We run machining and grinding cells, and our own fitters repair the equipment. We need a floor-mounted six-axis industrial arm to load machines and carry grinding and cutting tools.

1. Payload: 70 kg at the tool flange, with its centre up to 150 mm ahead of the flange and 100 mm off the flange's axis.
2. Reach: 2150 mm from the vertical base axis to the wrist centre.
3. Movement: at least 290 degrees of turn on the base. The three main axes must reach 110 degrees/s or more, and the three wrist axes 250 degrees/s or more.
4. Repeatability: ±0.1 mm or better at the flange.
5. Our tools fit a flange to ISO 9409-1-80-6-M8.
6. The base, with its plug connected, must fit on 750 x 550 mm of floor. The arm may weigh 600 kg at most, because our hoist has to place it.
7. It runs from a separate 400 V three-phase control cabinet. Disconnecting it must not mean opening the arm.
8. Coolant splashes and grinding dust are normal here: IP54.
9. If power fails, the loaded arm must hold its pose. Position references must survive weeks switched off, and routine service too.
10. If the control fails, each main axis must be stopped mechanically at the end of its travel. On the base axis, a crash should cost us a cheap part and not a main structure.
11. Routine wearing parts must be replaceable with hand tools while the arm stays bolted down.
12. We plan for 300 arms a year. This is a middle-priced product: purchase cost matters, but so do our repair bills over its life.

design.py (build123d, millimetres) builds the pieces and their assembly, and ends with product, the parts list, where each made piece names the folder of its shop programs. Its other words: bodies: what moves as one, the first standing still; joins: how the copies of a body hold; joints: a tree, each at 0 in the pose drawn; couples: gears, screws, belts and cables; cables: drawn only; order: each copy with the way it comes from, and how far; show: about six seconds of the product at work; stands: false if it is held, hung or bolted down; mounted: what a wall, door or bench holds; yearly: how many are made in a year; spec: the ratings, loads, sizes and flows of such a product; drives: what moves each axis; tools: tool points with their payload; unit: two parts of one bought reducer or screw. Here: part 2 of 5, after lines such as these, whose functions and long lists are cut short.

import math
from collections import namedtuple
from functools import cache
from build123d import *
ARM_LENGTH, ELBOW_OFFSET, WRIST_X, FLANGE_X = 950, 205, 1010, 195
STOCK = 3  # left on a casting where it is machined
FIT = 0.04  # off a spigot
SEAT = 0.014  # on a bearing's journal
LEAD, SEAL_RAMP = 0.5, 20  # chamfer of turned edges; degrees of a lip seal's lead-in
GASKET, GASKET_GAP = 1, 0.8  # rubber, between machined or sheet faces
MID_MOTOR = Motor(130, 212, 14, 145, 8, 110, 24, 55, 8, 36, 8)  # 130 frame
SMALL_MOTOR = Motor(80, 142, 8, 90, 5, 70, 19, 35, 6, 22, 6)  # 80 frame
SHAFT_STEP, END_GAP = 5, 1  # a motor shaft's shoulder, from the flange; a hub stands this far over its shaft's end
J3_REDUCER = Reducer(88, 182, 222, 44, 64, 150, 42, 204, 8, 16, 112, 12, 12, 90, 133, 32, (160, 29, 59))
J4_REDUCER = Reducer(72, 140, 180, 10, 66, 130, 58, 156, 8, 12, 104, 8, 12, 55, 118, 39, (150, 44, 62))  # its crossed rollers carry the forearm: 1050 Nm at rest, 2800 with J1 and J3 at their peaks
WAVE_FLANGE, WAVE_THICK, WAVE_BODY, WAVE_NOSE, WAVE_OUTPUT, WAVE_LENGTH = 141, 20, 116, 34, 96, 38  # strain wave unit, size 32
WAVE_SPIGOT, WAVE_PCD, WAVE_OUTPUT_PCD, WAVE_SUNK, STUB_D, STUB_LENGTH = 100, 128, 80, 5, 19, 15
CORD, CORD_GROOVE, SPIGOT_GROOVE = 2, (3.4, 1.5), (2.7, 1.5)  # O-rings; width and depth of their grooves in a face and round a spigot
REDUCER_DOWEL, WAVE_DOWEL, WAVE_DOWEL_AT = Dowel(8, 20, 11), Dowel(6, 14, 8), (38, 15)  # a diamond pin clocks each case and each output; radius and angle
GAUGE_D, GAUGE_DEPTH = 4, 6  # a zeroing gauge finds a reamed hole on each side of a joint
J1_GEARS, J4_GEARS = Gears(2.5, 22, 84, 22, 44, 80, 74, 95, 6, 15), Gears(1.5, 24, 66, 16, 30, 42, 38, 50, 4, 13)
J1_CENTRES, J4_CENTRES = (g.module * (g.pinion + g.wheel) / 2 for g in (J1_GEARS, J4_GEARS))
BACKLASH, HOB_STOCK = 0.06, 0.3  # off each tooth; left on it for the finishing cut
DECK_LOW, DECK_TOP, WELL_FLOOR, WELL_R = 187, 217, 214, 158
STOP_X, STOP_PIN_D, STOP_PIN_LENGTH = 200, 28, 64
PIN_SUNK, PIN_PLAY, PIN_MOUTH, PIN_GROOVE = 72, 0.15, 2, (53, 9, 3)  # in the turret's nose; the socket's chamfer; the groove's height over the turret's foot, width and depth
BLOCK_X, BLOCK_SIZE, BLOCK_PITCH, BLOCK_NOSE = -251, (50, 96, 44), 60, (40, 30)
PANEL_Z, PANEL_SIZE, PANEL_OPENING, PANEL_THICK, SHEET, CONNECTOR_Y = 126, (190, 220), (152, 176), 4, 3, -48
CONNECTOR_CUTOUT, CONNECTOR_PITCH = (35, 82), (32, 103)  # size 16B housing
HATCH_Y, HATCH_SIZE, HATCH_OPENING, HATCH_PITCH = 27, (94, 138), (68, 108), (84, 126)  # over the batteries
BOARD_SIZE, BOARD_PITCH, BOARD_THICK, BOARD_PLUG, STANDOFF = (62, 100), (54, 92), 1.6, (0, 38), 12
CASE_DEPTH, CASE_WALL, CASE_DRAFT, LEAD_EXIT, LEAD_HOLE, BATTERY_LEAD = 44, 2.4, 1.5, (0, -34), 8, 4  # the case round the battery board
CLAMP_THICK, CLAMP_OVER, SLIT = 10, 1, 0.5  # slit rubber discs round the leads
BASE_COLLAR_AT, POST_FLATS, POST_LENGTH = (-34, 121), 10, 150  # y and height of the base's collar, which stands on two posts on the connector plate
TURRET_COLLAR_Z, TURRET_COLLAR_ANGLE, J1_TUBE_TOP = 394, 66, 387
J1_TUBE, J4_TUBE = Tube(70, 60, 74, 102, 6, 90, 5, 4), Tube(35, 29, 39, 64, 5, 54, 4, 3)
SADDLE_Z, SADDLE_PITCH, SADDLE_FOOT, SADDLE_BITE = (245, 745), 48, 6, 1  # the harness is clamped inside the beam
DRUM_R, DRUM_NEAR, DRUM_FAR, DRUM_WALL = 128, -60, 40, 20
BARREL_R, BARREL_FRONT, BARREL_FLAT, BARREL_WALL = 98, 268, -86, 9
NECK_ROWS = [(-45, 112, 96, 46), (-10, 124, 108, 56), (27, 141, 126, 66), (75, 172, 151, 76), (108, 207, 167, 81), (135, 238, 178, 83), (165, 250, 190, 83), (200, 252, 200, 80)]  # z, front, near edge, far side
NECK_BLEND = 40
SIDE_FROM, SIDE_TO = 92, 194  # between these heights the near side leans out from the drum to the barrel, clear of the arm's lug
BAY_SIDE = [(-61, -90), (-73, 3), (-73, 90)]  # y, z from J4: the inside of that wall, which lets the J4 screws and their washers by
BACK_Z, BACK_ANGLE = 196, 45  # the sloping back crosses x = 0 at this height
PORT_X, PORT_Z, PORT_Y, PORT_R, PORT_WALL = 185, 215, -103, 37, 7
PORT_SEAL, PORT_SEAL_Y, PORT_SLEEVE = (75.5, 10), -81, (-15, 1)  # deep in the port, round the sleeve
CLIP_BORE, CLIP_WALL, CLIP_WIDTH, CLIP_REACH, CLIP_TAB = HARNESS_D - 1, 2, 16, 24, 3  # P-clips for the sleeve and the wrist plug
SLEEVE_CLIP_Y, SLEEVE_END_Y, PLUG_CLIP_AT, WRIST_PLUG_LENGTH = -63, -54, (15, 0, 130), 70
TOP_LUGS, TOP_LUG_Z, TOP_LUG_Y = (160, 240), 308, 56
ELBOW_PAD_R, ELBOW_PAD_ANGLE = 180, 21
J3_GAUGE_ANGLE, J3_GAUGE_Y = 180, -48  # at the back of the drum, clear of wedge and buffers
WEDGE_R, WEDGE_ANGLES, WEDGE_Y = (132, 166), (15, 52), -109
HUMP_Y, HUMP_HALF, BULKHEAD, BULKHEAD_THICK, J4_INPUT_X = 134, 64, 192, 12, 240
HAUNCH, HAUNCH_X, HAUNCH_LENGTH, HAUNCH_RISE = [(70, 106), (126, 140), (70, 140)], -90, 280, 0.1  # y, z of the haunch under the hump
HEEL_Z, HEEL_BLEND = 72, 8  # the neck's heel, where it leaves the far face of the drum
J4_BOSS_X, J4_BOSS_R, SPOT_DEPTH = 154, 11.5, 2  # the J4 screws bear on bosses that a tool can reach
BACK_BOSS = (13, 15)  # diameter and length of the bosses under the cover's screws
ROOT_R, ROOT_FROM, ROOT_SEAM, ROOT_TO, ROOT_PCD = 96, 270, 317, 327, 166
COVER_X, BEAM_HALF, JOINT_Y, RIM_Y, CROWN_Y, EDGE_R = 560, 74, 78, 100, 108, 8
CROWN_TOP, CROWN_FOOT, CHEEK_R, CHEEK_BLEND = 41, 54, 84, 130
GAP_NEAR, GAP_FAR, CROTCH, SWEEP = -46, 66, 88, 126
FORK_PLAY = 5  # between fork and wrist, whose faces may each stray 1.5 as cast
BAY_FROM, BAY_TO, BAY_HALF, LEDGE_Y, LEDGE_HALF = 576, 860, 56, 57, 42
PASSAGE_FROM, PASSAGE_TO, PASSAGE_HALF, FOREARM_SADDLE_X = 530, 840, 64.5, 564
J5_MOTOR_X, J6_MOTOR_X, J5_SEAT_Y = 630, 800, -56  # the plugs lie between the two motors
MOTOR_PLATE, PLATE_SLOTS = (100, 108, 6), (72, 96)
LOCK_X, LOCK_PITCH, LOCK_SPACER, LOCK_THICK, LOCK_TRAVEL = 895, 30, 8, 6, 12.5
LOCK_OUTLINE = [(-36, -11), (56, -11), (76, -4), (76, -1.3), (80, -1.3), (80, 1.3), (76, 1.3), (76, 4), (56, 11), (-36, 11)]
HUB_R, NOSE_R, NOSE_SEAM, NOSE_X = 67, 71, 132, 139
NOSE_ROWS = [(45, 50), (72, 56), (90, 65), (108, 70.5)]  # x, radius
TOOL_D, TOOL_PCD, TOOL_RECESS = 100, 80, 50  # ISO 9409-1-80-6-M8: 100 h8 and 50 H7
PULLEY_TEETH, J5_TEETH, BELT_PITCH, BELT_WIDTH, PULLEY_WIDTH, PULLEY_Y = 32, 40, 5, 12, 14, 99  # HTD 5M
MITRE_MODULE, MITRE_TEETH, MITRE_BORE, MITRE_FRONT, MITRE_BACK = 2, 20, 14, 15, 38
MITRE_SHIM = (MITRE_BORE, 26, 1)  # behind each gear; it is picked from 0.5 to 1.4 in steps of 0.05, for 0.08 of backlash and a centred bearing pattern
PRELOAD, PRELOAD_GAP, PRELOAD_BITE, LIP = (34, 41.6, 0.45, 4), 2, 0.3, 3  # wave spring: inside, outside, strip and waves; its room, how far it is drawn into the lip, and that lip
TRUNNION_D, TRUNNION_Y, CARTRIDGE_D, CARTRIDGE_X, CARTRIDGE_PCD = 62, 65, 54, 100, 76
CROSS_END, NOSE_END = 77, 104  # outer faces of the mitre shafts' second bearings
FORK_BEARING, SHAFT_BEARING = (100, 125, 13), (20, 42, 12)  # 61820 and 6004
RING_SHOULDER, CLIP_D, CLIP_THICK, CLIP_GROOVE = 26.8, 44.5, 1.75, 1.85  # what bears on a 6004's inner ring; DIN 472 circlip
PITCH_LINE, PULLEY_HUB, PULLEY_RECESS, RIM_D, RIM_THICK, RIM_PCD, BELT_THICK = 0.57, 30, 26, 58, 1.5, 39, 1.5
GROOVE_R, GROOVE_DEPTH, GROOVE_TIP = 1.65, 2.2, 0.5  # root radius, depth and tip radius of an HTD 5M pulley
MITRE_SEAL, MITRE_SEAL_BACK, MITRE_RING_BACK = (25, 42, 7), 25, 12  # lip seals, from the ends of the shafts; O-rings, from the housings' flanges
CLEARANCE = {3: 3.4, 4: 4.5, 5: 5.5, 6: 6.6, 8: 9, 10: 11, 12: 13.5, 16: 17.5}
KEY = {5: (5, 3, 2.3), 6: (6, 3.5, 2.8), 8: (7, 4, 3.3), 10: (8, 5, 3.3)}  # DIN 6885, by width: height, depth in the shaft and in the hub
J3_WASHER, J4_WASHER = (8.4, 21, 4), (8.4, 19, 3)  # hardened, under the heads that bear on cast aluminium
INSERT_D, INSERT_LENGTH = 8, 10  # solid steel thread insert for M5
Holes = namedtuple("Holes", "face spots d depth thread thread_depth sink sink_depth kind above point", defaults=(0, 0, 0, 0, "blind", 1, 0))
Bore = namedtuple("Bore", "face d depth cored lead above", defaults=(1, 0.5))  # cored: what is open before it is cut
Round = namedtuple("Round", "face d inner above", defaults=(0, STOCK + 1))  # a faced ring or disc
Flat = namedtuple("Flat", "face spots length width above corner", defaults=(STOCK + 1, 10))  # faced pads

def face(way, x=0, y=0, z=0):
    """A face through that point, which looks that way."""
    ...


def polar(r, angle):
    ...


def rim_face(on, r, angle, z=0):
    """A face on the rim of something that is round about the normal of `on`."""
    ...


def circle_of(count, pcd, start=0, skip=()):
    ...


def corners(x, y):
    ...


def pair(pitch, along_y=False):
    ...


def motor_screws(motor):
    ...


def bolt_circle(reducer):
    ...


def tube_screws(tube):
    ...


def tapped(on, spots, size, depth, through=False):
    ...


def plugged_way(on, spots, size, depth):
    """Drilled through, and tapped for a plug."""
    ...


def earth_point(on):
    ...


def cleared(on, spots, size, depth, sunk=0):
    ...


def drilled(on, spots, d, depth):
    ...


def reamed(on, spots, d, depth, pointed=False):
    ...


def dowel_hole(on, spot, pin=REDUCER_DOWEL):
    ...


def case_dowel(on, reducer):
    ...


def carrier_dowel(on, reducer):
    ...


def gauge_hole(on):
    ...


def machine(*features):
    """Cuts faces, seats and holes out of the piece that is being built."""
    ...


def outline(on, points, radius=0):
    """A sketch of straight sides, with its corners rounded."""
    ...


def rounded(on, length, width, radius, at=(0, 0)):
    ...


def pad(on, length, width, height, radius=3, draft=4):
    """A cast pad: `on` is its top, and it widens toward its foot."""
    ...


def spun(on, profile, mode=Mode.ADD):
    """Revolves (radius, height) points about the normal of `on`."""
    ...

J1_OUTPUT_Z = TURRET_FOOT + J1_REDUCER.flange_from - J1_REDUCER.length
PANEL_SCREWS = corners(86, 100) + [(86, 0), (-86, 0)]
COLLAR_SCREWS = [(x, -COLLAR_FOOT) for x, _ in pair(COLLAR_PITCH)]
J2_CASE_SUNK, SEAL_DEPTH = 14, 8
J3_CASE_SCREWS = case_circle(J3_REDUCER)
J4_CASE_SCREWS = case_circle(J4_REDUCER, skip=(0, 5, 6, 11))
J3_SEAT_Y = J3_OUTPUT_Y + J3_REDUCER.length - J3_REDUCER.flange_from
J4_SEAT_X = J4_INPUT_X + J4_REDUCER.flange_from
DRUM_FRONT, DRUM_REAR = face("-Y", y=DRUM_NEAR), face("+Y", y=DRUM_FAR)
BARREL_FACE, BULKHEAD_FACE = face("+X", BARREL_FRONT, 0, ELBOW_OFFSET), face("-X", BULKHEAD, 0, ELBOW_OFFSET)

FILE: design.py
J4_MOTOR_FACE = face("-X", BULKHEAD, J4_CENTRES, ELBOW_OFFSET)
BACK_FACE = Plane((ELBOW_OFFSET - BACK_Z, 0, ELBOW_OFFSET), (0, 1, 0), (-math.sin(math.radians(BACK_ANGLE)), 0, math.cos(math.radians(BACK_ANGLE))))
ELBOW_PAD = Plane(rim_face(face("-Y"), ELBOW_PAD_R, ELBOW_PAD_ANGLE, 8).origin, (0, 1, 0), (0.85, 0, -0.52))
J3_CASE_SUNK = 13

BACK_BOSSES = [(40, -118), (-40, -118), (-79, -48), (-79, 14), (-70, 51)]
BACK_SCREWS = BACK_BOSSES + [(-51, 108), (-44, 144), (13, 144), (70, 144), (74, 96), *((HUMP_Y - 6, y) for y in (66, 0, -72))]
BACK_SEAT = Flat(BACK_FACE, [(22, 10)], 280, 360)

J3_CASE_HOLES = cleared(DRUM_REAR, J3_CASE_SCREWS, J3_REDUCER.case_screw, DRUM_FAR - J3_SEAT_Y + 1, J3_CASE_SUNK)._replace(sink=J3_WASHER[1] + 1)
J4_CASE_HOLES = cleared(face("+X", J4_SEAT_X, 0, ELBOW_OFFSET), J4_CASE_SCREWS, J4_REDUCER.case_screw, J4_SEAT_X - J4_BOSS_X)
J4_SPOT_FACES = cleared(face("-X", J4_BOSS_X, 0, ELBOW_OFFSET), J4_CASE_SCREWS, J4_REDUCER.case_screw, SPOT_DEPTH + 1, SPOT_DEPTH)._replace(sink=J4_WASHER[1] + 1)
J3_CASE_DOWEL, J4_CASE_DOWEL = case_dowel(face("-Y", y=J3_SEAT_Y), J3_REDUCER), case_dowel(face("+X", J4_SEAT_X, 0, ELBOW_OFFSET), J4_REDUCER)
J3_OUTLET = tapped(DRUM_REAR, [(0, -76)], 8, DRUM_WALL + 1, through=True)  # for grease, above the motor
SLEEVE_X, SLEEVE_Z = PORT_X + PORT_SLEEVE[0], PORT_Z + PORT_SLEEVE[1]
CLIP_SEATS = [  # each looks along its screw, with its clip toward +x
    Plane((SLEEVE_X + CLIP_BORE / 2 + CLIP_WALL, SLEEVE_CLIP_Y, SLEEVE_Z + CLIP_REACH), (0, 0, -1), (-1, 0, 0)),
    Plane(PLUG_CLIP_AT, (0, 1, 0), (0, 0, 1)),
]
J4_GAUGE_ANGLE = 30  # on the far side
ELBOW_PLUGS = tapped(BULKHEAD_FACE, [(-30, 42), (-30, -42)], 8, BULKHEAD_THICK + 1, through=True)  # grease inlets of J4
ELBOW_EARTH = face("-X", BULKHEAD, 0, ELBOW_OFFSET + 70)
ELBOW_NEAR = [
    Round(DRUM_FRONT, 2 * DRUM_R + 1, J3_REDUCER.flange - 12),
    Bore(DRUM_FRONT, J3_REDUCER.flange + 2, J3_SEAT_Y - DRUM_NEAR, J3_REDUCER.body - 8),
    Bore(face("-Y", y=J3_SEAT_Y), J3_REDUCER.body, DRUM_FAR - DRUM_WALL - 6 - J3_SEAT_Y, J3_REDUCER.body - 8),  # past the reducer's end
    J3_CASE_DOWEL,
]
ELBOW_FAR = [
    Round(DRUM_REAR, 182, 96),
    Bore(DRUM_REAR, MID_MOTOR.spigot, DRUM_WALL + 1, 102),
    tapped(DRUM_REAR, motor_screws(MID_MOTOR), MID_MOTOR.screw, DRUM_WALL + 1, through=True),
]
ELBOW_FRONT = [
    Round(BARREL_FACE, 2 * BARREL_R + 8, 120),
    Bore(BARREL_FACE, J4_REDUCER.flange + 2, BARREL_FRONT - J4_SEAT_X, J4_REDUCER.body - 8),
    Bore(face("+X", J4_SEAT_X, 0, ELBOW_OFFSET), J4_REDUCER.body, 11, J4_REDUCER.body - 8),
    J4_CASE_DOWEL,
]
ELBOW_BACK = [
    Flat(J4_MOTOR_FACE, [(0, 0)], 86, 86, corner=5),
    Bore(J4_MOTOR_FACE, SMALL_MOTOR.spigot, 4, 0),
    Bore(J4_MOTOR_FACE.offset(-4), 44, 42, 0, 0),
    Bore(BULKHEAD_FACE, J4_TUBE.d + 12, SEAL_DEPTH, 0, 0.5, STOCK),
    Bore(BULKHEAD_FACE.offset(-SEAL_DEPTH), J4_TUBE.d + 4, BULKHEAD_THICK - SEAL_DEPTH + 1, 0, 0),
    tapped(J4_MOTOR_FACE, motor_screws(SMALL_MOTOR), SMALL_MOTOR.screw, 14),
]
ELBOW_SIDES = [
    *(tapped(face("+Z", x, 0, TOP_LUG_Z), pair(88, True), 8, 11) for x in TOP_LUGS),
    tapped(ELBOW_PAD, pair(22), 5, 8),
    gauge_hole(rim_face(face("-Y"), DRUM_R, J3_GAUGE_ANGLE, -J3_GAUGE_Y)),
    reamed(rim_face(BARREL_FACE, BARREL_R, J4_GAUGE_ANGLE, -10), [(0, 0)], GAUGE_D, BARREL_R - J4_REDUCER.flange / 2),
    *(tapped(on, [(0, 0)], 6, 12) for on in CLIP_SEATS),
    J3_OUTLET,
    tapped(BACK_FACE, BACK_SCREWS, 4, 10),
]


@cache
def elbow_body():
    with BuildPart() as body:
        for z, front, near, far in NECK_ROWS:
            with BuildSketch(Plane.XY.offset(z)):
                with BuildLine():
                    start = (near - 1.3 * (front - near), -100)
                    Spline(start, (near, -62), (front, 0), (front - 4, far - 18), (front - 22, far))
                    Polyline((front - 22, far), (-140, far), (-140, -100), start)
                make_face()
        loft()
        spun(Plane((0, 0, ELBOW_OFFSET), (0, 0, 1), (1, 0, 0)), [(0, -40), (BARREL_R, -40), (BARREL_R, BARREL_FRONT + STOCK), (0, BARREL_FRONT + STOCK)])
        # The neck is blended into the barrel, and the near side is flat as far as the port
        extrude(outline(Plane.YZ, [(BARREL_FLAT, -60), (BARREL_FLAT, 310), (-120, 310), (-120, -60)]), 150, both=True, mode=Mode.SUBTRACT)
        fillet(body.edges().sort_by_distance((PORT_X + 20, 0, ELBOW_OFFSET - BARREL_R))[0], NECK_BLEND)
        extrude(outline(Plane.YZ.offset(PORT_X), [(DRUM_NEAR, -60), (DRUM_NEAR, SIDE_FROM), (BARREL_FLAT, SIDE_TO), (BARREL_FLAT, 310), (-120, 310), (-120, -60)]), -400, dir=(1, 0, 0), mode=Mode.SUBTRACT)
        spun(DRUM_FRONT, [(0, STOCK), (DRUM_R + 1, STOCK), (DRUM_R + 2, 20), (0, 20)], Mode.SUBTRACT)  # room for the arm's flange
        loft([rounded(face("+Y", 85, y, ELBOW_OFFSET), 310 + 2 * grow, 2 * (HUMP_HALF + grow), 30) for y, grow in ((20, 3), (HUMP_Y, 0))])
        # A haunch ties the hump's floor to the neck at the open back, and runs out toward the front
        extrude(outline(Plane.YZ.offset(HAUNCH_X), HAUNCH), HAUNCH_LENGTH, dir=(1, 0, HAUNCH_RISE))
        for z, high in ((192, 14), (212, 9)):
            loft([rounded(face("-Y", 60, y, z), 200 + 2 * grow, high + 2 * grow, 3) for y, grow in ((BARREL_FLAT + 6, 1.5), (BARREL_FLAT - 5, 0))])
        # The back slopes down to the drum
        back = BACK_Z + STOCK / math.cos(math.radians(BACK_ANGLE))
        extrude(outline(Plane.XZ, [(130, back + 130), (-102, back - 102), (-98, -60), (-200, -60), (-200, back + 130)]), 200, both=True, mode=Mode.SUBTRACT)
        near, far = -DRUM_NEAR + STOCK, -DRUM_FAR + 1
        spun(face("-Y"), [(0, far), (DRUM_R - 4, far), (DRUM_R, far + 4), (DRUM_R + 0.8, 0), (DRUM_R - 0.3, near - 4), (DRUM_R - 2, near), (0, near)])
        spun(DRUM_REAR, [(0, -1), (114, -1), (118, 100), (0, 100)], Mode.SUBTRACT)
        extrude(outline(Plane.YZ.offset(-120), [(DRUM_FAR - 1, 0), (HUMP_Y, 0), (HUMP_Y, HEEL_Z + 4), (DRUM_FAR - 1, HEEL_Z)], HEEL_BLEND), 40, dir=(1, 0, 0), mode=Mode.SUBTRACT)
        spun(DRUM_REAR, [(0, -2), (90, -2), (87, STOCK), (0, STOCK)])
        # Cable port, top lugs, J3 stop and zeroing pad
        spun(face("-Y", PORT_X, PORT_Y, PORT_Z), [(0, 0), (PORT_R + PORT_WALL - 2, 0), (PORT_R + PORT_WALL, -2), (PORT_R + PORT_WALL + 3, -40), (0, -40)])
        for x in TOP_LUGS:
            pad(face("+Z", x, 0, TOP_LUG_Z), 20, 2 * TOP_LUG_Y, 30, 2, 3)
        with BuildSketch(Plane.XZ.offset(-WEDGE_Y)):
            with BuildLine():
                arcs = [CenterArc((0, 0), r, WEDGE_ANGLES[0], WEDGE_ANGLES[1] - WEDGE_ANGLES[0]) for r in WEDGE_R]
                for end in (0, 1):
                    Line(arcs[0] @ end, arcs[1] @ end)
            make_face()
        extrude(amount=WEDGE_Y + 44, taper=-1.5)
        pad(ELBOW_PAD, 42, 28, 16)
    return body.part


@cache
def elbow_room():
    """The wiring bay, the J4 gear chamber and the J3 reducer's pocket."""
    with BuildPart() as room:
        with BuildSketch(face("+X", BULKHEAD, 0, ELBOW_OFFSET)):
            Circle(BARREL_R - BARREL_WALL)
            Polygon(*BAY_SIDE, (-100, 90), (-100, -90), align=None, mode=Mode.SUBTRACT)
            with Locations((60, 0)):
                RectangleRounded(2 * (HUMP_Y - 12 - 60), 2 * HUMP_HALF - 18, 6)
        extrude(amount=-330)
        extrude(rounded(J4_MOTOR_FACE.offset(STOCK), 82, 82, 8), -STOCK - 1, mode=Mode.SUBTRACT)
        extrude(outline(Plane.XZ.offset(44), [(30, 135), (78, 95), (106, 55), (126, 60), (150, 88), (168, 135)], 6), -108)
        spun(face("+X", BULKHEAD + BULKHEAD_THICK, 0, ELBOW_OFFSET), [(0, 0), (63, 0), (67, 4), (67, 80), (0, 80)])
        spun(face("-Y", PORT_X, PORT_Y, PORT_Z), [(0, 10), (PORT_R, 10), (PORT_R - 1, -22), (PORT_R - 4, -25), (0, -25)])
        with BuildSketch(face("-Y", PORT_X, PORT_Y + 20, PORT_Z)):
            Circle(PORT_R - 4)
            with Locations((BULKHEAD - PORT_X - 2, 0)):
                Rectangle(80, 100, align=(Align.MIN, Align.CENTER), mode=Mode.SUBTRACT)
        extrude(amount=-25)
        with BuildSketch(face("+X", J4_BOSS_X, 0, ELBOW_OFFSET)):
            with Locations(*J4_CASE_SCREWS):
                Circle(J4_BOSS_R)
        extrude(amount=BULKHEAD - J4_BOSS_X + 1, mode=Mode.SUBTRACT)
        with BuildSketch(BACK_FACE.offset(STOCK)):
            with Locations(*BACK_BOSSES):
                Circle(BACK_BOSS[0] / 2)
        extrude(amount=-STOCK - BACK_BOSS[1], mode=Mode.SUBTRACT)
        extrude(rounded(CLIP_SEATS[0], CLIP_REACH + 24, CLIP_WIDTH + 8, 4, (CLIP_REACH / 2, 3)), -8, mode=Mode.SUBTRACT)
        extrude(rounded(CLIP_SEATS[1], 17, CLIP_WIDTH + 4, 4), -16, mode=Mode.SUBTRACT)
        floor, r = DRUM_NEAR - DRUM_FAR + DRUM_WALL, J3_REDUCER.body / 2 - STOCK
        spun(DRUM_FRONT, [(0, 12), (J3_REDUCER.flange / 2 - 2, 12), (J3_REDUCER.flange / 2 - 2, -17), (r + 17, -21), (r, -21), (r, floor + 5), (r - 5, floor), (52, floor), (52, floor - 35), (0, floor - 35)])
    return room.part


def make_elbow_housing():
    with BuildPart() as elbow:
        add(elbow_body())
        add(elbow_room(), mode=Mode.SUBTRACT)
        machine(BACK_SEAT, *ELBOW_NEAR, *ELBOW_FAR, J3_CASE_HOLES, *ELBOW_FRONT, J4_CASE_HOLES, J4_SPOT_FACES, *ELBOW_BACK, ELBOW_PLUGS, earth_point(ELBOW_EARTH), *ELBOW_SIDES)
    return elbow.part


# ================================================================ forearm and its covers
ROOT_FACE = face("-X", ROOT_TO)
ROOT_SCREWS, ROOT_DOWELS = circle_of(12, ROOT_PCD, 15), pair(ROOT_PCD)
COVER_SCREWS = [(x, s * z) for s in (1, -1) for x, z in ((585, 64), (715, 64), (845, 64), *((WRIST_X + x, z) for x, z in (polar(77, 105), polar(77, 35))))]
WAVE_SCREWS = circle_of(12, WAVE_PCD, 15)

INSERT_HOLES = tapped(face("-Y", WRIST_X, J5_SEAT_Y), WAVE_SCREWS, INSERT_D, GAP_NEAR - J5_SEAT_Y + 1, through=True)
PLATE_SCREWS = corners(PLATE_SLOTS[0] / 2, PLATE_SLOTS[1] / 2)
J5_LEDGE, J6_LEDGE = face("-Y", J5_MOTOR_X, -LEDGE_Y), face("+Y", J6_MOTOR_X, LEDGE_Y)
LEDGE_THICK, FOREARM_EARTH = 11, face("+Y", 735, LEDGE_Y + STOCK, 49)
LOCK_SCREWS = [(LOCK_X + x, 0) for x, _ in pair(LOCK_PITCH)]

FOREARM_NEAR, FOREARM_FAR = ([
    Flat(face(way, y=side * JOINT_Y), [(COVER_X + 275, 0)], 550, 180, CROWN_Y - JOINT_Y + 2),
    Flat(ledge, [(0, 0)], MOTOR_PLATE[0] + 8, 2 * BAY_HALF - 2),
    tapped(face(way, y=side * JOINT_Y), COVER_SCREWS, 4, 11),
    tapped(face(way, y=side * JOINT_Y), LOCK_SCREWS, 5, 11),
    tapped(ledge, PLATE_SCREWS, 5, LEDGE_THICK + 1, through=True),
    drilled(face(way, y=side * (LEDGE_Y + STOCK)), [(692, s * 49) for s in (1, -1)], 6.6, LEDGE_THICK + STOCK + 1),  # for cable ties
] for way, side, ledge in (("-Y", -1, J5_LEDGE), ("+Y", 1, J6_LEDGE)))
FOREARM_NEAR += [
    Bore(face("-Y", WRIST_X, -JOINT_Y), WAVE_FLANGE + 1, JOINT_Y + J5_SEAT_Y, WAVE_BODY - 8, 0.5),
    Bore(face("-Y", WRIST_X, J5_SEAT_Y), WAVE_BODY, GAP_NEAR - J5_SEAT_Y + 1, WAVE_BODY - 8, 0.5),
    INSERT_HOLES,
]
FOREARM_FAR += [Bore(face("+Y", WRIST_X, JOINT_Y), FORK_BEARING[1], JOINT_Y - GAP_FAR + 1, FORK_BEARING[1] - 8, 0.5), tapped(FOREARM_EARTH, [(0, 0)], 6, LEDGE_THICK + STOCK + 1, through=True)]
FOREARM_SADDLE_HOLES = cleared(face("+Z", FOREARM_SADDLE_X, 0, BEAM_HALF), pair(SADDLE_PITCH, True), 5, BEAM_HALF - PASSAGE_HALF + 1)
FOREARM_TOP = [FOREARM_SADDLE_HOLES, gauge_hole(face("+Z", WRIST_X, (GAP_FAR + JOINT_Y) / 2, CHEEK_R))]
FOREARM_ROOT = [Round(ROOT_FACE, 2 * ROOT_R + 4, 110), tapped(ROOT_FACE, ROOT_SCREWS, 8, 28), reamed(ROOT_FACE, ROOT_DOWELS, 8, 13, pointed=True)]

COVER_JOINT = face("+Y", y=-JOINT_Y - GASKET_GAP)
COVER_FACING = Flat(COVER_JOINT, [(COVER_X + 270, 0)], 550, 180)
COVER_HOLES = cleared(face("-Y", y=-RIM_Y), COVER_SCREWS, 4, RIM_Y - JOINT_Y, 5)


def cheek_plan(on, start, inset=0.0):
    """The beam and the round cheek, seen along J5."""
    half, r, blend = BEAM_HALF - inset, CHEEK_R - inset, CHEEK_BLEND + inset
    angle = 180 - math.degrees(math.asin((half + blend) / (r + blend)))
    (x, z), back = polar(r, angle), WRIST_X + polar(r + blend, angle)[0]
    with BuildSketch(on) as sketch:
        with BuildLine():
            Polyline((back, half), (start, half), (start, -half), (back, -half))
            for s in (1, -1):
                TangentArc((back, s * half), (WRIST_X + x, s * z), tangent=(1, 0))
            ThreePointArc((WRIST_X + x, z), (WRIST_X + r, 0), (WRIST_X + x, -z))
        make_face()
    return sketch.sketch


def crown_plan(on, start, half):
    """The raised panel over the belt."""
    with BuildSketch(on) as sketch:
        with BuildLine():
            Polyline((WRIST_X + 3, half), (start, half), (start, -half), (WRIST_X + 3, -half))
            ThreePointArc((WRIST_X + 3, half), (WRIST_X + 3 + half, 0), (WRIST_X + 3, -half))
        make_face()
    return sketch.sketch


def root_section(x):
    """The forearm's root flows from a circle into the section of the beam with its covers."""
    r, top = ROOT_R - 2, BEAM_HALF
    quarter = [(0, CROWN_Y + 0.4, 0, 340, 540), (22, CROWN_Y - 0.4, CROWN_TOP, 350, 560), (26, (CROWN_Y + RIM_Y) / 2 - 0.2, (CROWN_TOP + CROWN_FOOT) / 2, 350, 520),
               (30, RIM_Y, CROWN_FOOT, 350, 485), (33, RIM_Y - 0.15, (CROWN_FOOT + top - EDGE_R) / 2, 350, 485), (36, RIM_Y - 0.3, top - EDGE_R, 350, 485),
               (41, RIM_Y - 2.5, top - 2.3, 350, 485), (46, RIM_Y - EDGE_R, top, 350, 485), (53, 66, top, 350, 490), (60, 45, top, 340, 520), (90, 0, top, 340, 560)]
    points = []  # each: its angle on the circle, its place on the beam, and where it starts and ends its way
    for angle, y, z, start, end in quarter:
        t = min(max((x - start) / (end - start), 0), 1)
        points.append(tuple(a + (b - a) * t * t * (3 - 2 * t) for a, b in zip(polar(r, angle), (y, z))))
    half = points + [(-y, z) for y, z in points[-2::-1]]
    whole = half + [(y, -z) for y, z in half[-2:0:-1]]
    with BuildSketch(Plane.YZ.offset(x)) as sketch:
        with BuildLine():
            for k in range(1, len(whole), 2):
                Spline(*(whole[(k + i) % len(whole)] for i in range(3)))
        make_face()
    return sketch.sketch


def nose_room(play):
    """Round the wrist's nose: radius, x."""
    return [(r + play, x) for x, r in (*NOSE_ROWS, (230, NOSE_R))]


@cache
def forearm_body():
    with BuildPart() as body:
        steps = 9
        loft([root_section(ROOT_TO - STOCK + (COVER_X - ROOT_TO + STOCK) * k / steps) for k in range(steps + 1)])
        extrude(cheek_plan(Plane.XZ, COVER_X), JOINT_Y + STOCK, both=True)
        # The fork, and the scoops that the wrist's nose swings into
        wrist = face("+Y", WRIST_X)
        extrude(outline(Plane.XY, [(WRIST_X - CROTCH, GAP_NEAR), (WRIST_X + 100, GAP_NEAR), (WRIST_X + 100, GAP_FAR), (WRIST_X - CROTCH, GAP_FAR)], 8), 100, both=True, mode=Mode.SUBTRACT)
        with BuildPart(mode=Mode.SUBTRACT):
            for s in (1, -1):
                x, z = polar(1, s * SWEEP)
                spun(Plane((WRIST_X, 0, 0), (0, 1, 0), (x, 0, z)), [(0, NOSE_ROWS[0][0]), *nose_room(FORK_PLAY + 1), (0, 230)])
            side = [(x, r) for r, x in nose_room(FORK_PLAY + 0.5)]
            swept = outline(Plane(wrist.location * Rot(Z=-SWEEP) * Rot(X=90)), side + [(x, -r) for x, r in side[::-1]])
            revolve(swept, Axis(wrist.origin, wrist.z_dir), 2 * SWEEP)
            with Locations(wrist):
                Cylinder(CHEEK_R + 0.5, 200, mode=Mode.SUBTRACT)
    return body.part


@cache
def forearm_room():
    """The cable way, the motor bay with its ledges, and the cheeks' bores."""
    with BuildPart() as room:
        spun(ROOT_FACE, [(0, 15), (58, 15), (60, -45), (0, -45)])
        loft([rounded(Plane.YZ.offset(x), 2 * y, 2 * z, r) for x, y, z, r in ((ROOT_TO + 38, 84, 82, 79), (400, 84, 80, 72), (470, 88, 70, 46), (546, 90, 65, 30))])
        extrude(rounded(Plane.YZ.offset(PASSAGE_FROM), 2 * (LEDGE_Y - LEDGE_THICK), 2 * PASSAGE_HALF, 6), PASSAGE_TO - PASSAGE_FROM)
        for x, z, half in ((856, 54, LEDGE_Y - LEDGE_THICK - 1), (870, LEDGE_HALF - 8, LEDGE_Y - 1)):  # the fork's root is hollow, and the ledges run into it at their full thickness
            extrude(outline(Plane.XZ, [(PASSAGE_TO - 12, -z), (x, -z), (897, 0), (x, z), (PASSAGE_TO - 12, z)], 4), half, both=True)
        middle, length = ((BAY_FROM + BAY_TO) / 2, 0), BAY_TO - BAY_FROM
        extrude(rounded(Plane.XZ.offset(-70), length - 1, 2 * LEDGE_HALF, 8, middle), 140)
        for way, side in (("-Y", -1), ("+Y", 1)):
            extrude(rounded(face(way, y=side * (LEDGE_Y + STOCK)), length, 2 * BAY_HALF, 8, middle), 40)
        spun(face("-Y", WRIST_X), [(0, 40), (55, 40), (55, -J5_SEAT_Y + STOCK), (68, -J5_SEAT_Y + STOCK), (68, 95), (0, 95)])
        ring_r = FORK_BEARING[1] / 2 - STOCK
        spun(face("+Y", WRIST_X), [(0, 60), (ring_r, 60), (ring_r, 95), (0, 95)])
    return room.part


def make_forearm():
    with BuildPart() as forearm:
        add(forearm_body())
        add(forearm_room(), mode=Mode.SUBTRACT)
        machine(*FOREARM_NEAR, *FOREARM_FAR, *FOREARM_TOP, *FOREARM_ROOT)
    return forearm.part


def cover_hollow(on, inset=0.0):
    with BuildSketch(on) as sketch:
        with Locations(((BAY_FROM + WRIST_X) / 2, 0)):
            RectangleRounded(WRIST_X - BAY_FROM - 2 * inset, 2 * (BAY_HALF - 1 - inset), 8)
        with Locations((WRIST_X, 0)):
            Circle(70.5 - inset)
    return sketch.sketch


@cache
def side_cover_body():
    """It lies on the near side."""
    with BuildPart() as body:
        loft([cheek_plan(Plane.XZ.offset(JOINT_Y + GASKET_GAP - 2), COVER_X + 0.5), cheek_plan(Plane.XZ.offset(RIM_Y), COVER_X + 0.9, 0.5)])
        fillet([e for e in body.faces().sort_by(Axis.Y)[0].edges() if e.center().X > COVER_X + 2], EDGE_R)
        loft([crown_plan(Plane.XZ.offset(RIM_Y), COVER_X + 0.9, CROWN_FOOT), crown_plan(Plane.XZ.offset(CROWN_Y), COVER_X + 1.1, CROWN_TOP)])
    return body.part


@cache
def side_cover_casting():
    with BuildPart() as cover:
        add(side_cover_body())
        loft([cover_hollow(Plane.XZ.offset(JOINT_Y - 3)), cover_hollow(Plane.XZ.offset(RIM_Y - 5), 1)], mode=Mode.SUBTRACT)
        loft([crown_plan(Plane.XZ.offset(RIM_Y - 5), BAY_FROM + 4, CROWN_FOOT - 3), crown_plan(Plane.XZ.offset(CROWN_Y - 4), BAY_FROM + 6, CROWN_TOP - 3)], mode=Mode.SUBTRACT)
    return cover.part


def make_side_cover():
    with BuildPart() as cover:
        add(side_cover_casting())
        machine(COVER_FACING, COVER_HOLES)
    return cover.part


# ================================================================ wrist body
HUB_NEAR, HUB_FAR, NOSE_FACE = face("-Y", y=GAP_NEAR + FORK_PLAY), face("+Y", y=TRUNNION_Y), face("+X", NOSE_X)
J5_OUTPUT_Y, HUB_WALL = J5_SEAT_Y - WAVE_THICK + WAVE_LENGTH, 8
J5_SCREWS = circle_of(12, WAVE_OUTPUT_PCD, skip=(0, 1, 11))  # they draw trunnion, wrist and the reducer's output together, outside the grease; the nose leaves no room for three
CARTRIDGE_SCREWS, FORK_SHOULDER = circle_of(4, CARTRIDGE_PCD, 45), FORK_BEARING[0] + 6
J5_DOWEL = dowel_hole(face("-Y", y=J5_OUTPUT_Y), polar(WAVE_DOWEL_AT[0], -WAVE_DOWEL_AT[1]), WAVE_DOWEL)
WRIST_PLUGS = [plugged_way(rim_face(face("-Y"), HUB_R, angle, -y), [(0, 0)], 8, HUB_R - TRUNNION_D / 2 + 2) for angle, y in ((105, 20), (225, -15))]  # for the mitre gears' grease
WRIST_TOP = [gauge_hole(face("+Z", 0, 50, HUB_R)), gauge_hole(face("+Z", NOSE_SEAM - 6, 0, NOSE_R))]  # for J5, and for J6 with the flange's pin hole

WRIST_NEAR = [
    Round(HUB_NEAR, 2 * HUB_R + 6, 0),
    Bore(HUB_NEAR, WAVE_OUTPUT, J5_OUTPUT_Y - HUB_NEAR.origin.Y, 0, 0.5),
    cleared(face("-Y", y=J5_OUTPUT_Y), J5_SCREWS, 8, TRUNNION_Y + STOCK - J5_OUTPUT_Y),
    J5_DOWEL,
]
WRIST_FAR = [
    Round(HUB_FAR, FORK_SHOULDER + 8, 50),
    Bore(HUB_FAR, TRUNNION_D, TRUNNION_Y - J5_OUTPUT_Y - HUB_WALL, 0, 1),
]
WRIST_FRONT = [
    Round(NOSE_FACE, 2 * NOSE_R + 8, 88),
    Bore(NOSE_FACE, WAVE_SPIGOT, NOSE_X - CARTRIDGE_X, 0),
    Bore(face("+X", CARTRIDGE_X), CARTRIDGE_D, CARTRIDGE_X - 12, CARTRIDGE_D - 8, 1),
    tapped(NOSE_FACE, WAVE_SCREWS, 5, 17),
    tapped(face("+X", CARTRIDGE_X), CARTRIDGE_SCREWS, 5, 14),
]


@cache
def wrist_outside():
    with BuildPart() as body:
        with BuildSketch(Plane.XY):
            with BuildLine():
                Spline(*NOSE_ROWS)
                seam = [(NOSE_SEAM - 1, NOSE_R), (NOSE_SEAM, NOSE_R - 0.8), (NOSE_SEAM + 1, NOSE_R)]
                Polyline(NOSE_ROWS[-1], *seam, (NOSE_X + STOCK, NOSE_R), (NOSE_X + STOCK, 0), (NOSE_ROWS[0][0], 0), NOSE_ROWS[0])
            make_face()
        revolve(axis=Axis.X)
        near, far, clear, boss = GAP_NEAR + FORK_PLAY, GAP_FAR - FORK_PLAY, CHEEK_R + FORK_PLAY + 0.5, FORK_SHOULDER / 2
        for way, y in (("-Y", near), ("+Y", far)):
            spun(face(way, y=y), [(0, 0), (clear, 0), (clear + 2, 30), (0, 30)], Mode.SUBTRACT)
        spun(face("+Y"), [(0, near - STOCK), (HUB_R, near - STOCK), (HUB_R, far - 7), (HUB_R - 7, far), (boss + 1, far), (boss, TRUNNION_Y + STOCK), (0, TRUNNION_Y + STOCK)])
        spun(face("-Y", 108, -74), [(0, 0), (8, 0), (9.5, -1.5), (10.5, -14), (0, -14)])
    return body.part


@cache
def wrist_room():
    """The two crossing bores, as cored."""
    with BuildPart() as room:
        spun(HUB_FAR, [(0, 15), (28, 15), (28, -92), (0, -92)])
        spun(NOSE_FACE, [(0, 15), (47, 15), (47, CARTRIDGE_X - NOSE_X + STOCK), (24, CARTRIDGE_X - NOSE_X + STOCK), (24, -NOSE_X), (0, -NOSE_X)])
    return room.part


def make_wrist_body():
    with BuildPart() as wrist:
        add(wrist_outside())
        add(wrist_room(), mode=Mode.SUBTRACT)
        machine(*WRIST_NEAR, *WRIST_FAR, *WRIST_FRONT, *WRIST_PLUGS, *WRIST_TOP)
    return wrist.part


# ================================================================ turned pieces, along z
Turned = namedtuple("Turned", "start outside inside", defaults=((),))  # outside and inside: (diameter, where it ends, and what a lip seal's lead-in takes off there)
Groove = namedtuple("Groove", "d depth start width")  # round a shaft or spigot
Keyway = namedtuple("Keyway", "d width start length")  # in a shaft, toward +x
Teeth = namedtuple("Teeth", "module count start end")


def contour(start, lands, sign):
    """(radius, z) along the outside (sign 1) or the bore (-1), with the edges chamfered."""
    points = []
    for k, (d, end, *lead_in) in enumerate(lands):
        begin = lands[k - 1][1] if k else start
        for z, way, other in ((begin, 1, k - 1), (end, -1, k + 1)):
            drop = sign * (d - lands[other][0]) / 2 if 0 <= other < len(lands) else 9
            c = 0 if drop <= 0 else drop if drop < LEAD + 0.1 else min(LEAD, (end - begin) / 3)
            points += [(d / 2 - sign * c, z), (d / 2, z + way * c)][::way] if c else [(d / 2, z)]
        if lead_in:
            points[-2:] = [(d / 2, end - lead_in[0] / 2 / math.tan(math.radians(SEAL_RAMP))), ((d - lead_in[0]) / 2, end)]
    return [p for k, p in enumerate(points) if not k or math.dist(p, points[k - 1]) > 1e-6]


def turn(t):
    """Adds the body of revolution to the piece that is being built."""
    bore = contour(t.start, t.inside, -1) if t.inside else [(0, t.start), (0, t.outside[-1][1])]
    spun(Plane.XY, contour(t.start, t.outside, 1) + bore[::-1])


def ring(inner, outer, start, end, mode=Mode.ADD):
    spun(Plane.XY, [(inner / 2, start), (outer / 2, start), (outer / 2, end), (inner / 2, end)], mode)


def cut_groove(g, flank=0):
    """Its floor is narrower than its mouth by `flank` on each side."""
    r, end = g.d / 2, g.start + g.width
    spun(Plane.XY, [(r - g.depth, g.start + flank), (r, g.start), (r + 1, g.start), (r + 1, end), (r, end), (r - g.depth, end - flank)], Mode.SUBTRACT)


def key_seat(k):
    with BuildSketch(Plane.YZ.offset(k.d / 2 - KEY[k.width][1])) as seat:
        with Locations((0, k.start + k.length / 2)):
            SlotOverall(k.length, k.width, rotation=90)
    extrude(seat.sketch, k.d, mode=Mode.SUBTRACT)


def hub_keyway(d, width, start, end):
    reach = d / 2 + KEY[width][2]
    extrude(outline(Plane.XY.offset(start), [(0, -width / 2), (reach, -width / 2), (reach, width / 2), (0, width / 2)]), end - start, dir=(0, 0, 1), mode=Mode.SUBTRACT)


def gap_flank(module, count, backlash):
    """Half of a tooth gap, from its root outward, as (radius, degrees from its middle)."""
    pitch, alpha = module * count / 2, math.radians(20)
    base, root, tip = pitch * math.cos(alpha), pitch - 1.25 * module, pitch + 1.2 * module

    def half(r):
        roll = math.acos(min(base / r, 1))
        return math.degrees((math.pi * module / 2 + backlash) / (2 * pitch) + math.tan(roll) - roll - math.tan(alpha) + alpha)

    low = max(base, root + 0.3 * module)
    return [(r, half(r)) for r in (root, low, (2 * low + tip) / 3, tip)]


def cut_teeth(t):
    """Involute teeth; the first one points along +x."""
    flank = gap_flank(t.module, t.count, BACKLASH)
    left, right = ([polar(r, s * a) for r, a in flank] for s in (1, -1))
    with BuildSketch(Plane.XY.offset(t.start), mode=Mode.PRIVATE) as gap:
        with BuildLine():
            Polyline(left[1], left[0], right[0], right[1])
            ThreePointArc(*left[1:])
            ThreePointArc(*right[1:])
            Line(left[-1], right[-1])
        make_face()
    tool = extrude(gap.sketch, t.end - t.start, dir=(0, 0, 1), mode=Mode.PRIVATE)
    with PolarLocations(0, t.count, 180 / t.count):
        add(tool, mode=Mode.SUBTRACT)


# ---------------------------------------------------------------- J1 and J4 spur stages
WEB = 12


def wheel_blank(g):
    return Turned(0, [(g.module * (g.wheel + 2), g.width)], [(g.pilot, g.width)] if g is J4_GEARS else [(g.pilot, WEB), (g.module * (g.wheel - 12), g.width)])


def wheel_holes(g):
    top = g.width if g is J4_GEARS else WEB
    return cleared(face("+Z", z=top), circle_of(6, g.pcd), g.screw, top + 1)


def wheel_teeth(g):
    return Teeth(g.module, g.wheel, 0, g.width)


def pinion_teeth(g, motor):
    return Teeth(g.module, g.pinion, motor.reach - g.width - END_GAP, motor.reach + END_GAP)


def pinion_blank(g, motor):
    teeth = pinion_teeth(g, motor)
    return Turned(SHAFT_STEP, [(g.hub, teeth.start), (g.module * (g.pinion + 2), teeth.end)], [(motor.shaft, teeth.end)])


def wheel(g):
    with BuildPart() as gear:
        turn(wheel_blank(g))
        cut_teeth(wheel_teeth(g))
        machine(wheel_holes(g))
    return gear.part


def pinion(g, motor):
    with BuildPart() as gear:
        turn(pinion_blank(g, motor))
        cut_teeth(pinion_teeth(g, motor))
        hub_keyway(motor.shaft, motor.key, SHAFT_STEP, motor.reach + END_GAP)
    return gear.part


def make_j1_gear():
    return wheel(J1_GEARS)


def make_j4_gear():
    return wheel(J4_GEARS)


def make_j1_pinion():
    return pinion(J1_GEARS, MID_MOTOR)


def make_j4_pinion():
    return pinion(J4_GEARS, SMALL_MOTOR)


# ---------------------------------------------------------------- cable tubes, from their flanges
def tube_blank(tube, seated_for, length):
    return Turned(-tube.thick, [(tube.flange, 0), (tube.spigot - FIT, seated_for), (tube.d, length, tube.lead_in)], [(tube.bore, length)])


def tube_holes(tube):
    return cleared(face("-Z", z=-tube.thick), tube_screws(tube), tube.screw, tube.thick)


J4_OUTPUT_X = J4_INPUT_X + J4_REDUCER.length
J1_TUBE_BLANK = tube_blank(J1_TUBE, J1_OUTPUT_Z - DECK_LOW - 1, J1_TUBE_TOP - DECK_LOW)
J4_TUBE_BLANK = tube_blank(J4_TUBE, ROOT_TO - J4_OUTPUT_X - 1, ROOT_TO - BULKHEAD + 3)


def make_j1_cable_tube():
    with BuildPart() as tube:
        turn(J1_TUBE_BLANK)
        machine(tube_holes(J1_TUBE))
    return tube.part


def make_j4_cable_tube():
    with BuildPart() as tube:
        turn(J4_TUBE_BLANK)
        machine(tube_holes(J4_TUBE))
    return tube.part


# ---------------------------------------------------------------- forearm ring, between the J4 reducer and the forearm
RING_WEB_X, RING_SKIRT, RING_SUNK = J4_OUTPUT_X - 4, J4_REDUCER.flange + 4, 9
RING = Turned(ROOT_FROM, [(2 * ROOT_R, ROOT_TO)], [(RING_SKIRT, RING_WEB_X), (J4_REDUCER.carrier, J4_OUTPUT_X), (J4_TUBE.spigot, ROOT_TO - CORD_GROOVE[1]), (J4_TUBE.spigot + 2 * CORD_GROOVE[0], ROOT_TO)])
RING_LINE = Groove(2 * ROOT_R, 0.5, ROOT_SEAM - 1, 2)
RING_SEAT, RING_MIDDLE = face("-Z", z=J4_OUTPUT_X), (J4_OUTPUT_X + ROOT_TO) / 2
J4_CARRIER_DOWEL = carrier_dowel(RING_SEAT, J4_REDUCER)
J4_OUTLET = tapped(rim_face(Plane.XY, ROOT_R, 90, RING_MIDDLE), [(0, 0)], 8, 12)._replace(depth=ROOT_R - J4_REDUCER.grease_r + 4, point=2)  # for grease
RING_BEHIND = [cleared(face("-Z", z=RING_WEB_X), ROOT_SCREWS, 8, ROOT_TO - RING_WEB_X + 1, RING_SUNK), J4_CARRIER_DOWEL]
RING_DOWELS = [dowel_hole(face("+Z", z=ROOT_TO), spot) for spot in ROOT_DOWELS]  # a round pin and a diamond pin
RING_AHEAD = [tapped(face("+Z", z=ROOT_TO), bolt_circle(J4_REDUCER), J4_REDUCER.bolt, ROOT_TO - J4_OUTPUT_X + 1, through=True), *RING_DOWELS,
              tapped(face("+Z", z=ROOT_TO), tube_screws(J4_TUBE), J4_TUBE.screw, 8)]
RING_RIM = [J4_OUTLET, Holes(RING_SEAT, [(0, -J4_REDUCER.grease_r)], 6, RING_MIDDLE - J4_OUTPUT_X), gauge_hole(rim_face(Plane.XY, ROOT_R, J4_GAUGE_ANGLE, ROOT_TO - 5))]


def make_forearm_ring():
    with BuildPart() as part:
        turn(RING)
        cut_groove(RING_LINE, flank=RING_LINE.depth)
        machine(*RING_BEHIND, *RING_AHEAD, *RING_RIM)
    return part.part


# ---------------------------------------------------------------- tool flange: ISO 9409-1-80-6-M8
J6_OUTPUT_X = NOSE_X + WAVE_LENGTH
TOOL_FACE, TOOL_SUNK = face("+Z", z=FLANGE_X), 9
FLANGE = Turned(J6_OUTPUT_X - 2.5, [(TOOL_D - FIT, FLANGE_X)], [(WAVE_OUTPUT, J6_OUTPUT_X), (30, FLANGE_X - 8), (TOOL_RECESS, FLANGE_X)])
FLANGE_SCREWS = circle_of(6, WAVE_OUTPUT_PCD, skip=(0,))
J6_DOWEL = dowel_hole(face("-Z", z=J6_OUTPUT_X), polar(WAVE_DOWEL_AT[0], -WAVE_DOWEL_AT[1]), WAVE_DOWEL)
FLANGE_HOLES = [
    tapped(TOOL_FACE, circle_of(6, TOOL_PCD, 30), 8, FLANGE_X - J6_OUTPUT_X + 1, through=True),
    cleared(TOOL_FACE, FLANGE_SCREWS, 8, FLANGE_X - J6_OUTPUT_X + 1, TOOL_SUNK),
    reamed(TOOL_FACE, [(TOOL_PCD / 2, 0)], 8, 10),
    tapped(TOOL_FACE, circle_of(4, 61, 45), 4, 8),
]


def make_tool_flange():
    with BuildPart() as flange:
        turn(FLANGE)
        machine(*FLANGE_HOLES, J6_DOWEL)
    return flange.part


# ---------------------------------------------------------------- the J6 train through the wrist; z from the wrist centre
LIP_END = MITRE_BACK - PRELOAD_GAP


def bearing_bore(end):
    """A lip for the wave spring, and the seat of two 6004 with a lip seal between them."""
    return [(PRELOAD[0], LIP_END), (SHAFT_BEARING[1], end)]


def clip_groove(end):
    """Spring and tooth thrust both press the bearings on the circlip, and that on the groove's outer flank."""
    return end + CLIP_THICK - CLIP_GROOVE, end + CLIP_THICK


TRUNNION_END, TRUNNION_SUNK, CARTRIDGE_END = JOINT_Y + 5, 9, CARTRIDGE_X + 8
FORK_BEARING_END = TRUNNION_Y + FORK_BEARING[2]
TRUNNION = Turned(LIP_END - LIP, [(TRUNNION_D - FIT, TRUNNION_Y), (FORK_BEARING[0] + SEAT, FORK_BEARING_END), (FORK_SHOULDER, TRUNNION_END)], bearing_bore(TRUNNION_END))
CARTRIDGE = Turned(LIP_END - LIP, [(CARTRIDGE_D - FIT, CARTRIDGE_X), (92, CARTRIDGE_END)], bearing_bore(CARTRIDGE_END))
TRUNNION_HOLES = cleared(face("+Z", z=TRUNNION_END), J5_SCREWS, 8, TRUNNION_END - TRUNNION_Y, TRUNNION_SUNK)
CARTRIDGE_HOLES = cleared(face("+Z", z=CARTRIDGE_END), CARTRIDGE_SCREWS, 5, CARTRIDGE_END - CARTRIDGE_X)
MITRE_KEY = Keyway(MITRE_BORE, 5, MITRE_FRONT + 5, 16)
SHAFT_FRONT, GEAR_BACK = MITRE_FRONT + END_GAP, MITRE_BACK - MITRE_SHIM[2]
SPIGOT_GROOVES = [Groove(d - FIT, SPIGOT_GROOVE[1], flange - MITRE_RING_BACK, SPIGOT_GROOVE[0]) for d, flange in ((TRUNNION_D, TRUNNION_Y), (CARTRIDGE_D, CARTRIDGE_X))]


def stub_key(shoulder):
    return Keyway(STUB_D, 6, shoulder + 1.5, 12)


def mitre_shaft(end):
    bore, _, width = SHAFT_BEARING
    return Turned(SHAFT_FRONT, [(MITRE_BORE - SEAT, MITRE_BACK + 0.5), (bore + SEAT, MITRE_BACK + width), (MITRE_SEAL[0], end - width, 2.5), (bore + SEAT, end - 0.5), (STUB_D - SEAT, end + STUB_LENGTH)])


MITRE_END_HOLE = tapped(face("-Z", z=SHAFT_FRONT), [(0, 0)], 5, 11)
CROSS_END_HOLE = tapped(face("+Z", z=CROSS_END + STUB_LENGTH), [(0, 0)], 6, 15)


def make_trunnion():
    with BuildPart() as trunnion:
        turn(TRUNNION)
        ring(0, CLIP_D, *clip_groove(CROSS_END), Mode.SUBTRACT)
        cut_groove(SPIGOT_GROOVES[0])
        machine(TRUNNION_HOLES)
    return trunnion.part


def make_nose_cartridge():
    with BuildPart() as cartridge:
        turn(CARTRIDGE)
        ring(0, CLIP_D, *clip_groove(NOSE_END), Mode.SUBTRACT)
        cut_groove(SPIGOT_GROOVES[1])
        machine(CARTRIDGE_HOLES)
    return cartridge.part


def make_cross_shaft():
    with BuildPart() as shaft:
        turn(mitre_shaft(CROSS_END))
        key_seat(MITRE_KEY)
        key_seat(stub_key(CROSS_END))
        machine(MITRE_END_HOLE, CROSS_END_HOLE)
    return shaft.part


def make_nose_shaft():
    with BuildPart() as shaft:
        turn(mitre_shaft(NOSE_END))
        key_seat(MITRE_KEY)
        key_seat(stub_key(NOSE_END))
        machine(MITRE_END_HOLE)
    return shaft.part


# ---------------------------------------------------------------- belt stages; z from the forearm's middle
def pulley_d(teeth):
    return round(teeth * BELT_PITCH / math.pi - 2 * PITCH_LINE, 1)


TEETH_Y = PULLEY_Y - PULLEY_WIDTH
WASHER_Y = CROSS_END + STUB_LENGTH + END_GAP
PULLEY_BORE = [(STUB_D, WASHER_Y), (PULLEY_RECESS, PULLEY_Y)]
MOTOR_PULLEY = Turned(LEDGE_Y + SHAFT_STEP, [(PULLEY_HUB, TEETH_Y), (pulley_d(PULLEY_TEETH), PULLEY_Y)], PULLEY_BORE)
DRIVEN_PULLEY, J5_DRIVEN_PULLEY = (Turned(CROSS_END, [(RING_SHOULDER, CROSS_END + 1), (PULLEY_HUB, TEETH_Y), (pulley_d(teeth), PULLEY_Y)], PULLEY_BORE) for teeth in (PULLEY_TEETH, J5_TEETH))
RIM_SCREWS = circle_of(3, RIM_PCD, 60)
RIM_HOLES = tapped(face("+Z", z=PULLEY_Y), RIM_SCREWS, 3, PULLEY_WIDTH, through=True)
PLATE_HOLES = tapped(face("+Z", z=MOTOR_PLATE[2]), motor_screws(SMALL_MOTOR), SMALL_MOTOR.screw, MOTOR_PLATE[2], through=True)


def pulley_outline(count):
    with BuildSketch() as teeth:
        Circle(pulley_d(count) / 2)
        with PolarLocations(pulley_d(count) / 2 - GROOVE_DEPTH + GROOVE_R, count):
            Circle(GROOVE_R, mode=Mode.SUBTRACT)
        fillet(teeth.vertices(), GROOVE_TIP)
    return teeth.sketch


def pulley(blank, teeth):
    turn(blank)
    with BuildSketch(Plane.XY.offset(TEETH_Y)) as grooves:
        Circle(pulley_d(teeth))
        add(pulley_outline(teeth), mode=Mode.SUBTRACT)
    extrude(grooves.sketch, PULLEY_WIDTH, mode=Mode.SUBTRACT)
    hub_keyway(STUB_D, 6, blank.start, WASHER_Y)


def make_motor_pulley():
    with BuildPart() as part:
        pulley(MOTOR_PULLEY, PULLEY_TEETH)
        machine(RIM_HOLES)
    return part.part


def make_driven_pulley():
    with BuildPart() as part:
        pulley(DRIVEN_PULLEY, PULLEY_TEETH)
    return part.part


def make_j5_driven_pulley():
    with BuildPart() as part:
        pulley(J5_DRIVEN_PULLEY, J5_TEETH)
    return part.part


def make_pulley_flange():
    with BuildPart() as flange:
        with BuildSketch():
            Circle(RIM_D / 2)
            Circle(PULLEY_HUB / 2 + 0.5, mode=Mode.SUBTRACT)
            with Locations(*RIM_SCREWS):
                Circle(CLEARANCE[3] / 2, mode=Mode.SUBTRACT)
        extrude(amount=RIM_THICK)
    return flange.part


def make_motor_plate():
    """Its slots set the belt's tension."""
    with BuildPart() as plate:
        with BuildSketch():
            RectangleRounded(*MOTOR_PLATE[:2], 6)
            Circle(SMALL_MOTOR.spigot / 2 + 0.15, mode=Mode.SUBTRACT)
            with Locations(*PLATE_SCREWS):
                SlotCenterToCenter(6, CLEARANCE[5], mode=Mode.SUBTRACT)
        extrude(amount=MOTOR_PLATE[2])
        machine(PLATE_HOLES)
    return plate.part


def make_pulley_lock():
    """Its tooth holds a driven pulley while the belt is off; the slots are wide, so that it can swing to the nearest groove."""
    with BuildPart() as lock:
        with BuildSketch():
            add(outline(Plane.XY, LOCK_OUTLINE, 1))
            with Locations(*[(x - LOCK_TRAVEL / 2, 0) for x, _ in pair(LOCK_PITCH)]):
                SlotCenterToCenter(LOCK_TRAVEL, CLEARANCE[6], mode=Mode.SUBTRACT)
        extrude(amount=LOCK_THICK)
    return lock.part


# ================================================================ J1 stop
BLOCK_SUNK, BLOCK_BUFFER = 17, (48, 27)
STOP_PIN = Turned(-PIN_SUNK, [(STOP_PIN_D - PIN_PLAY, STOP_PIN_LENGTH)])
STOP_PIN_GROOVE = Groove(STOP_PIN_D - PIN_PLAY, PIN_GROOVE[2], -PIN_GROOVE[0] - PIN_GROOVE[1] / 2, PIN_GROOVE[1])
BLOCK_HOLES = cleared(face("+Z", z=BLOCK_SIZE[2]), pair(BLOCK_PITCH, True), 16, BLOCK_SIZE[2], BLOCK_SUNK)
BLOCK_NOSE_HOLE = tapped(face("-Y", BLOCK_BUFFER[0], -BLOCK_NOSE[1] / 2, BLOCK_BUFFER[1]), [(0, 0)], 8, BLOCK_NOSE[1], through=True)


def make_stop_pin():
    with BuildPart() as pin:
        turn(STOP_PIN)
        cut_groove(STOP_PIN_GROOVE)
    return pin.part


def block_plan():
    x, y, reach, half = BLOCK_SIZE[0] / 2, BLOCK_SIZE[1] / 2, BLOCK_SIZE[0] / 2 + BLOCK_NOSE[0], BLOCK_NOSE[1] / 2
    with BuildSketch() as plan:
        Polygon((-x, -y), (x, -y), (x, -half), (reach, -half), (reach, half), (x, half), (x, y), (-x, y), align=None)
        fillet([v for v in plan.vertices() if (v.X, abs(v.Y)) != (x, half)], 3)
        fillet([v for v in plan.vertices() if (v.X, abs(v.Y)) == (x, half)], 11)
    return plan.sketch


def make_stop_block():
    with BuildPart() as block:
        extrude(block_plan(), BLOCK_SIZE[2])
        chamfer(block.faces().sort_by(Axis.Z)[-1].edges(), 1.5)
        machine(BLOCK_HOLES, BLOCK_NOSE_HOLE)
    return block.part

# ================================================================ sheet pieces and gaskets
CONNECTOR_SCREWS = [(CONNECTOR_Y + x, y) for x, y in corners(CONNECTOR_PITCH[0] / 2, CONNECTOR_PITCH[1] / 2)]
HATCH_SCREWS, BOARD_SCREWS = corners(HATCH_PITCH[0] / 2, HATCH_PITCH[1] / 2), corners(BOARD_PITCH[0] / 2, BOARD_PITCH[1] / 2)
CASE_SCREWS = pair(HATCH_PITCH[0]) + pair(HATCH_PITCH[1], True)
PANEL_HOLES = tapped(face("+Z", z=PANEL_THICK), CONNECTOR_SCREWS + [(HATCH_Y + x, y) for x, y in HATCH_SCREWS + CASE_SCREWS], 4, PANEL_THICK, through=True)
POST_SCREWS = [(BASE_COLLAR_AT[0] + x, PANEL_Z - BASE_COLLAR_AT[1] - y) for x, y in COLLAR_SCREWS]
STANDOFF_HOLES = drilled(face("+Z", z=SHEET), BOARD_SCREWS, 4.2, SHEET)
GLANDS = {32: (72, 0), 20: (26, -10)}  # of the J3 motor's leads, by thread: their holes pass the plugs
BACK_SIDES = [(71, -91), (133.5, -89), (133.5, 85), (81, 86), (85, 154), (-59, 154), (-85, 15), (-85, -64)]
BACK_ARCS = [((-85, -64), (-64, -103), (-38, -126)), ((-38, -126), (0, -137), (38, -126)), ((38, -126), (56, -111), (71, -91))]
BACK_WINDOW = [(-72, -58), (-36, -111), (36, -111), (66, -77), (121, -77), (121, 76), (66, 76), (36, 116), (-32, 116), (-55, 90), (-72, 16)]


def punch(spots, d):
    with Locations(*spots):
        Circle(d / 2, mode=Mode.SUBTRACT)


def back_outline():
    with BuildSketch() as sketch:
        with BuildLine():
            Polyline(*BACK_SIDES)
            for arc in BACK_ARCS:
                ThreePointArc(*arc)
        make_face()
        fillet([v for v in sketch.vertices() if v.Y > 80 and (v.X > 100 or v.Y > 150) or v.X > 100], 6)
    return sketch.sketch


def make_connector_plate():
    with BuildPart() as plate:
        with BuildSketch():
            RectangleRounded(*PANEL_SIZE, 6)
            punch(PANEL_SCREWS + POST_SCREWS, CLEARANCE[6])
            add(rounded(Plane.XY, *CONNECTOR_CUTOUT, 2, (CONNECTOR_Y, 0)), mode=Mode.SUBTRACT)
            add(rounded(Plane.XY, *HATCH_OPENING, 4, (HATCH_Y, 0)), mode=Mode.SUBTRACT)
        extrude(amount=PANEL_THICK)
        machine(PANEL_HOLES)
    return plate.part


def make_battery_hatch():
    with BuildPart() as hatch:
        with BuildSketch():
            RectangleRounded(*HATCH_SIZE, 5)
            punch(HATCH_SCREWS, CLEARANCE[4])
        extrude(amount=SHEET)
        machine(STANDOFF_HOLES)
    return hatch.part


def case_shell(grow):
    with BuildPart(mode=Mode.PRIVATE) as shell:
        extrude(rounded(Plane.XY, *(side + 2 * grow for side in HATCH_OPENING), 4 + grow), CASE_DEPTH + grow, taper=CASE_DRAFT)
        fillet(shell.edges().group_by(Axis.Z)[-1], 1.5 + grow)
    return shell.part


def make_battery_case():
    """It keeps fingers off the power contacts while the hatch is open."""
    with BuildPart() as case:
        extrude(rounded(Plane.XY, *HATCH_SIZE, 5), SHEET)
        add(case_shell(CASE_WALL))
        fillet(case.faces().filter_by(Plane.XY).sort_by(Axis.Z)[1].inner_wires()[0].edges(), 1)
        add(case_shell(0), mode=Mode.SUBTRACT)
        machine(cleared(face("+Z", z=SHEET), CASE_SCREWS, 4, SHEET), drilled(face("+Z", z=CASE_DEPTH + CASE_WALL), [LEAD_EXIT], LEAD_HOLE, CASE_WALL))
    return case.part


def slit_disc(d, thick, cables):
    """It is slit to each cable's hole; its seat, which is smaller, closes it on them."""
    with BuildPart() as disc:
        with BuildSketch():
            Circle(d / 2)
            for x, y, size in cables:
                punch([(x, y)], size)
                with Locations(Pos(x, y) * Rot(Z=math.degrees(math.atan2(y, x)))):
                    Rectangle(d, SLIT, align=(Align.MIN, Align.CENTER), mode=Mode.SUBTRACT)
        extrude(amount=thick)
    return disc.part
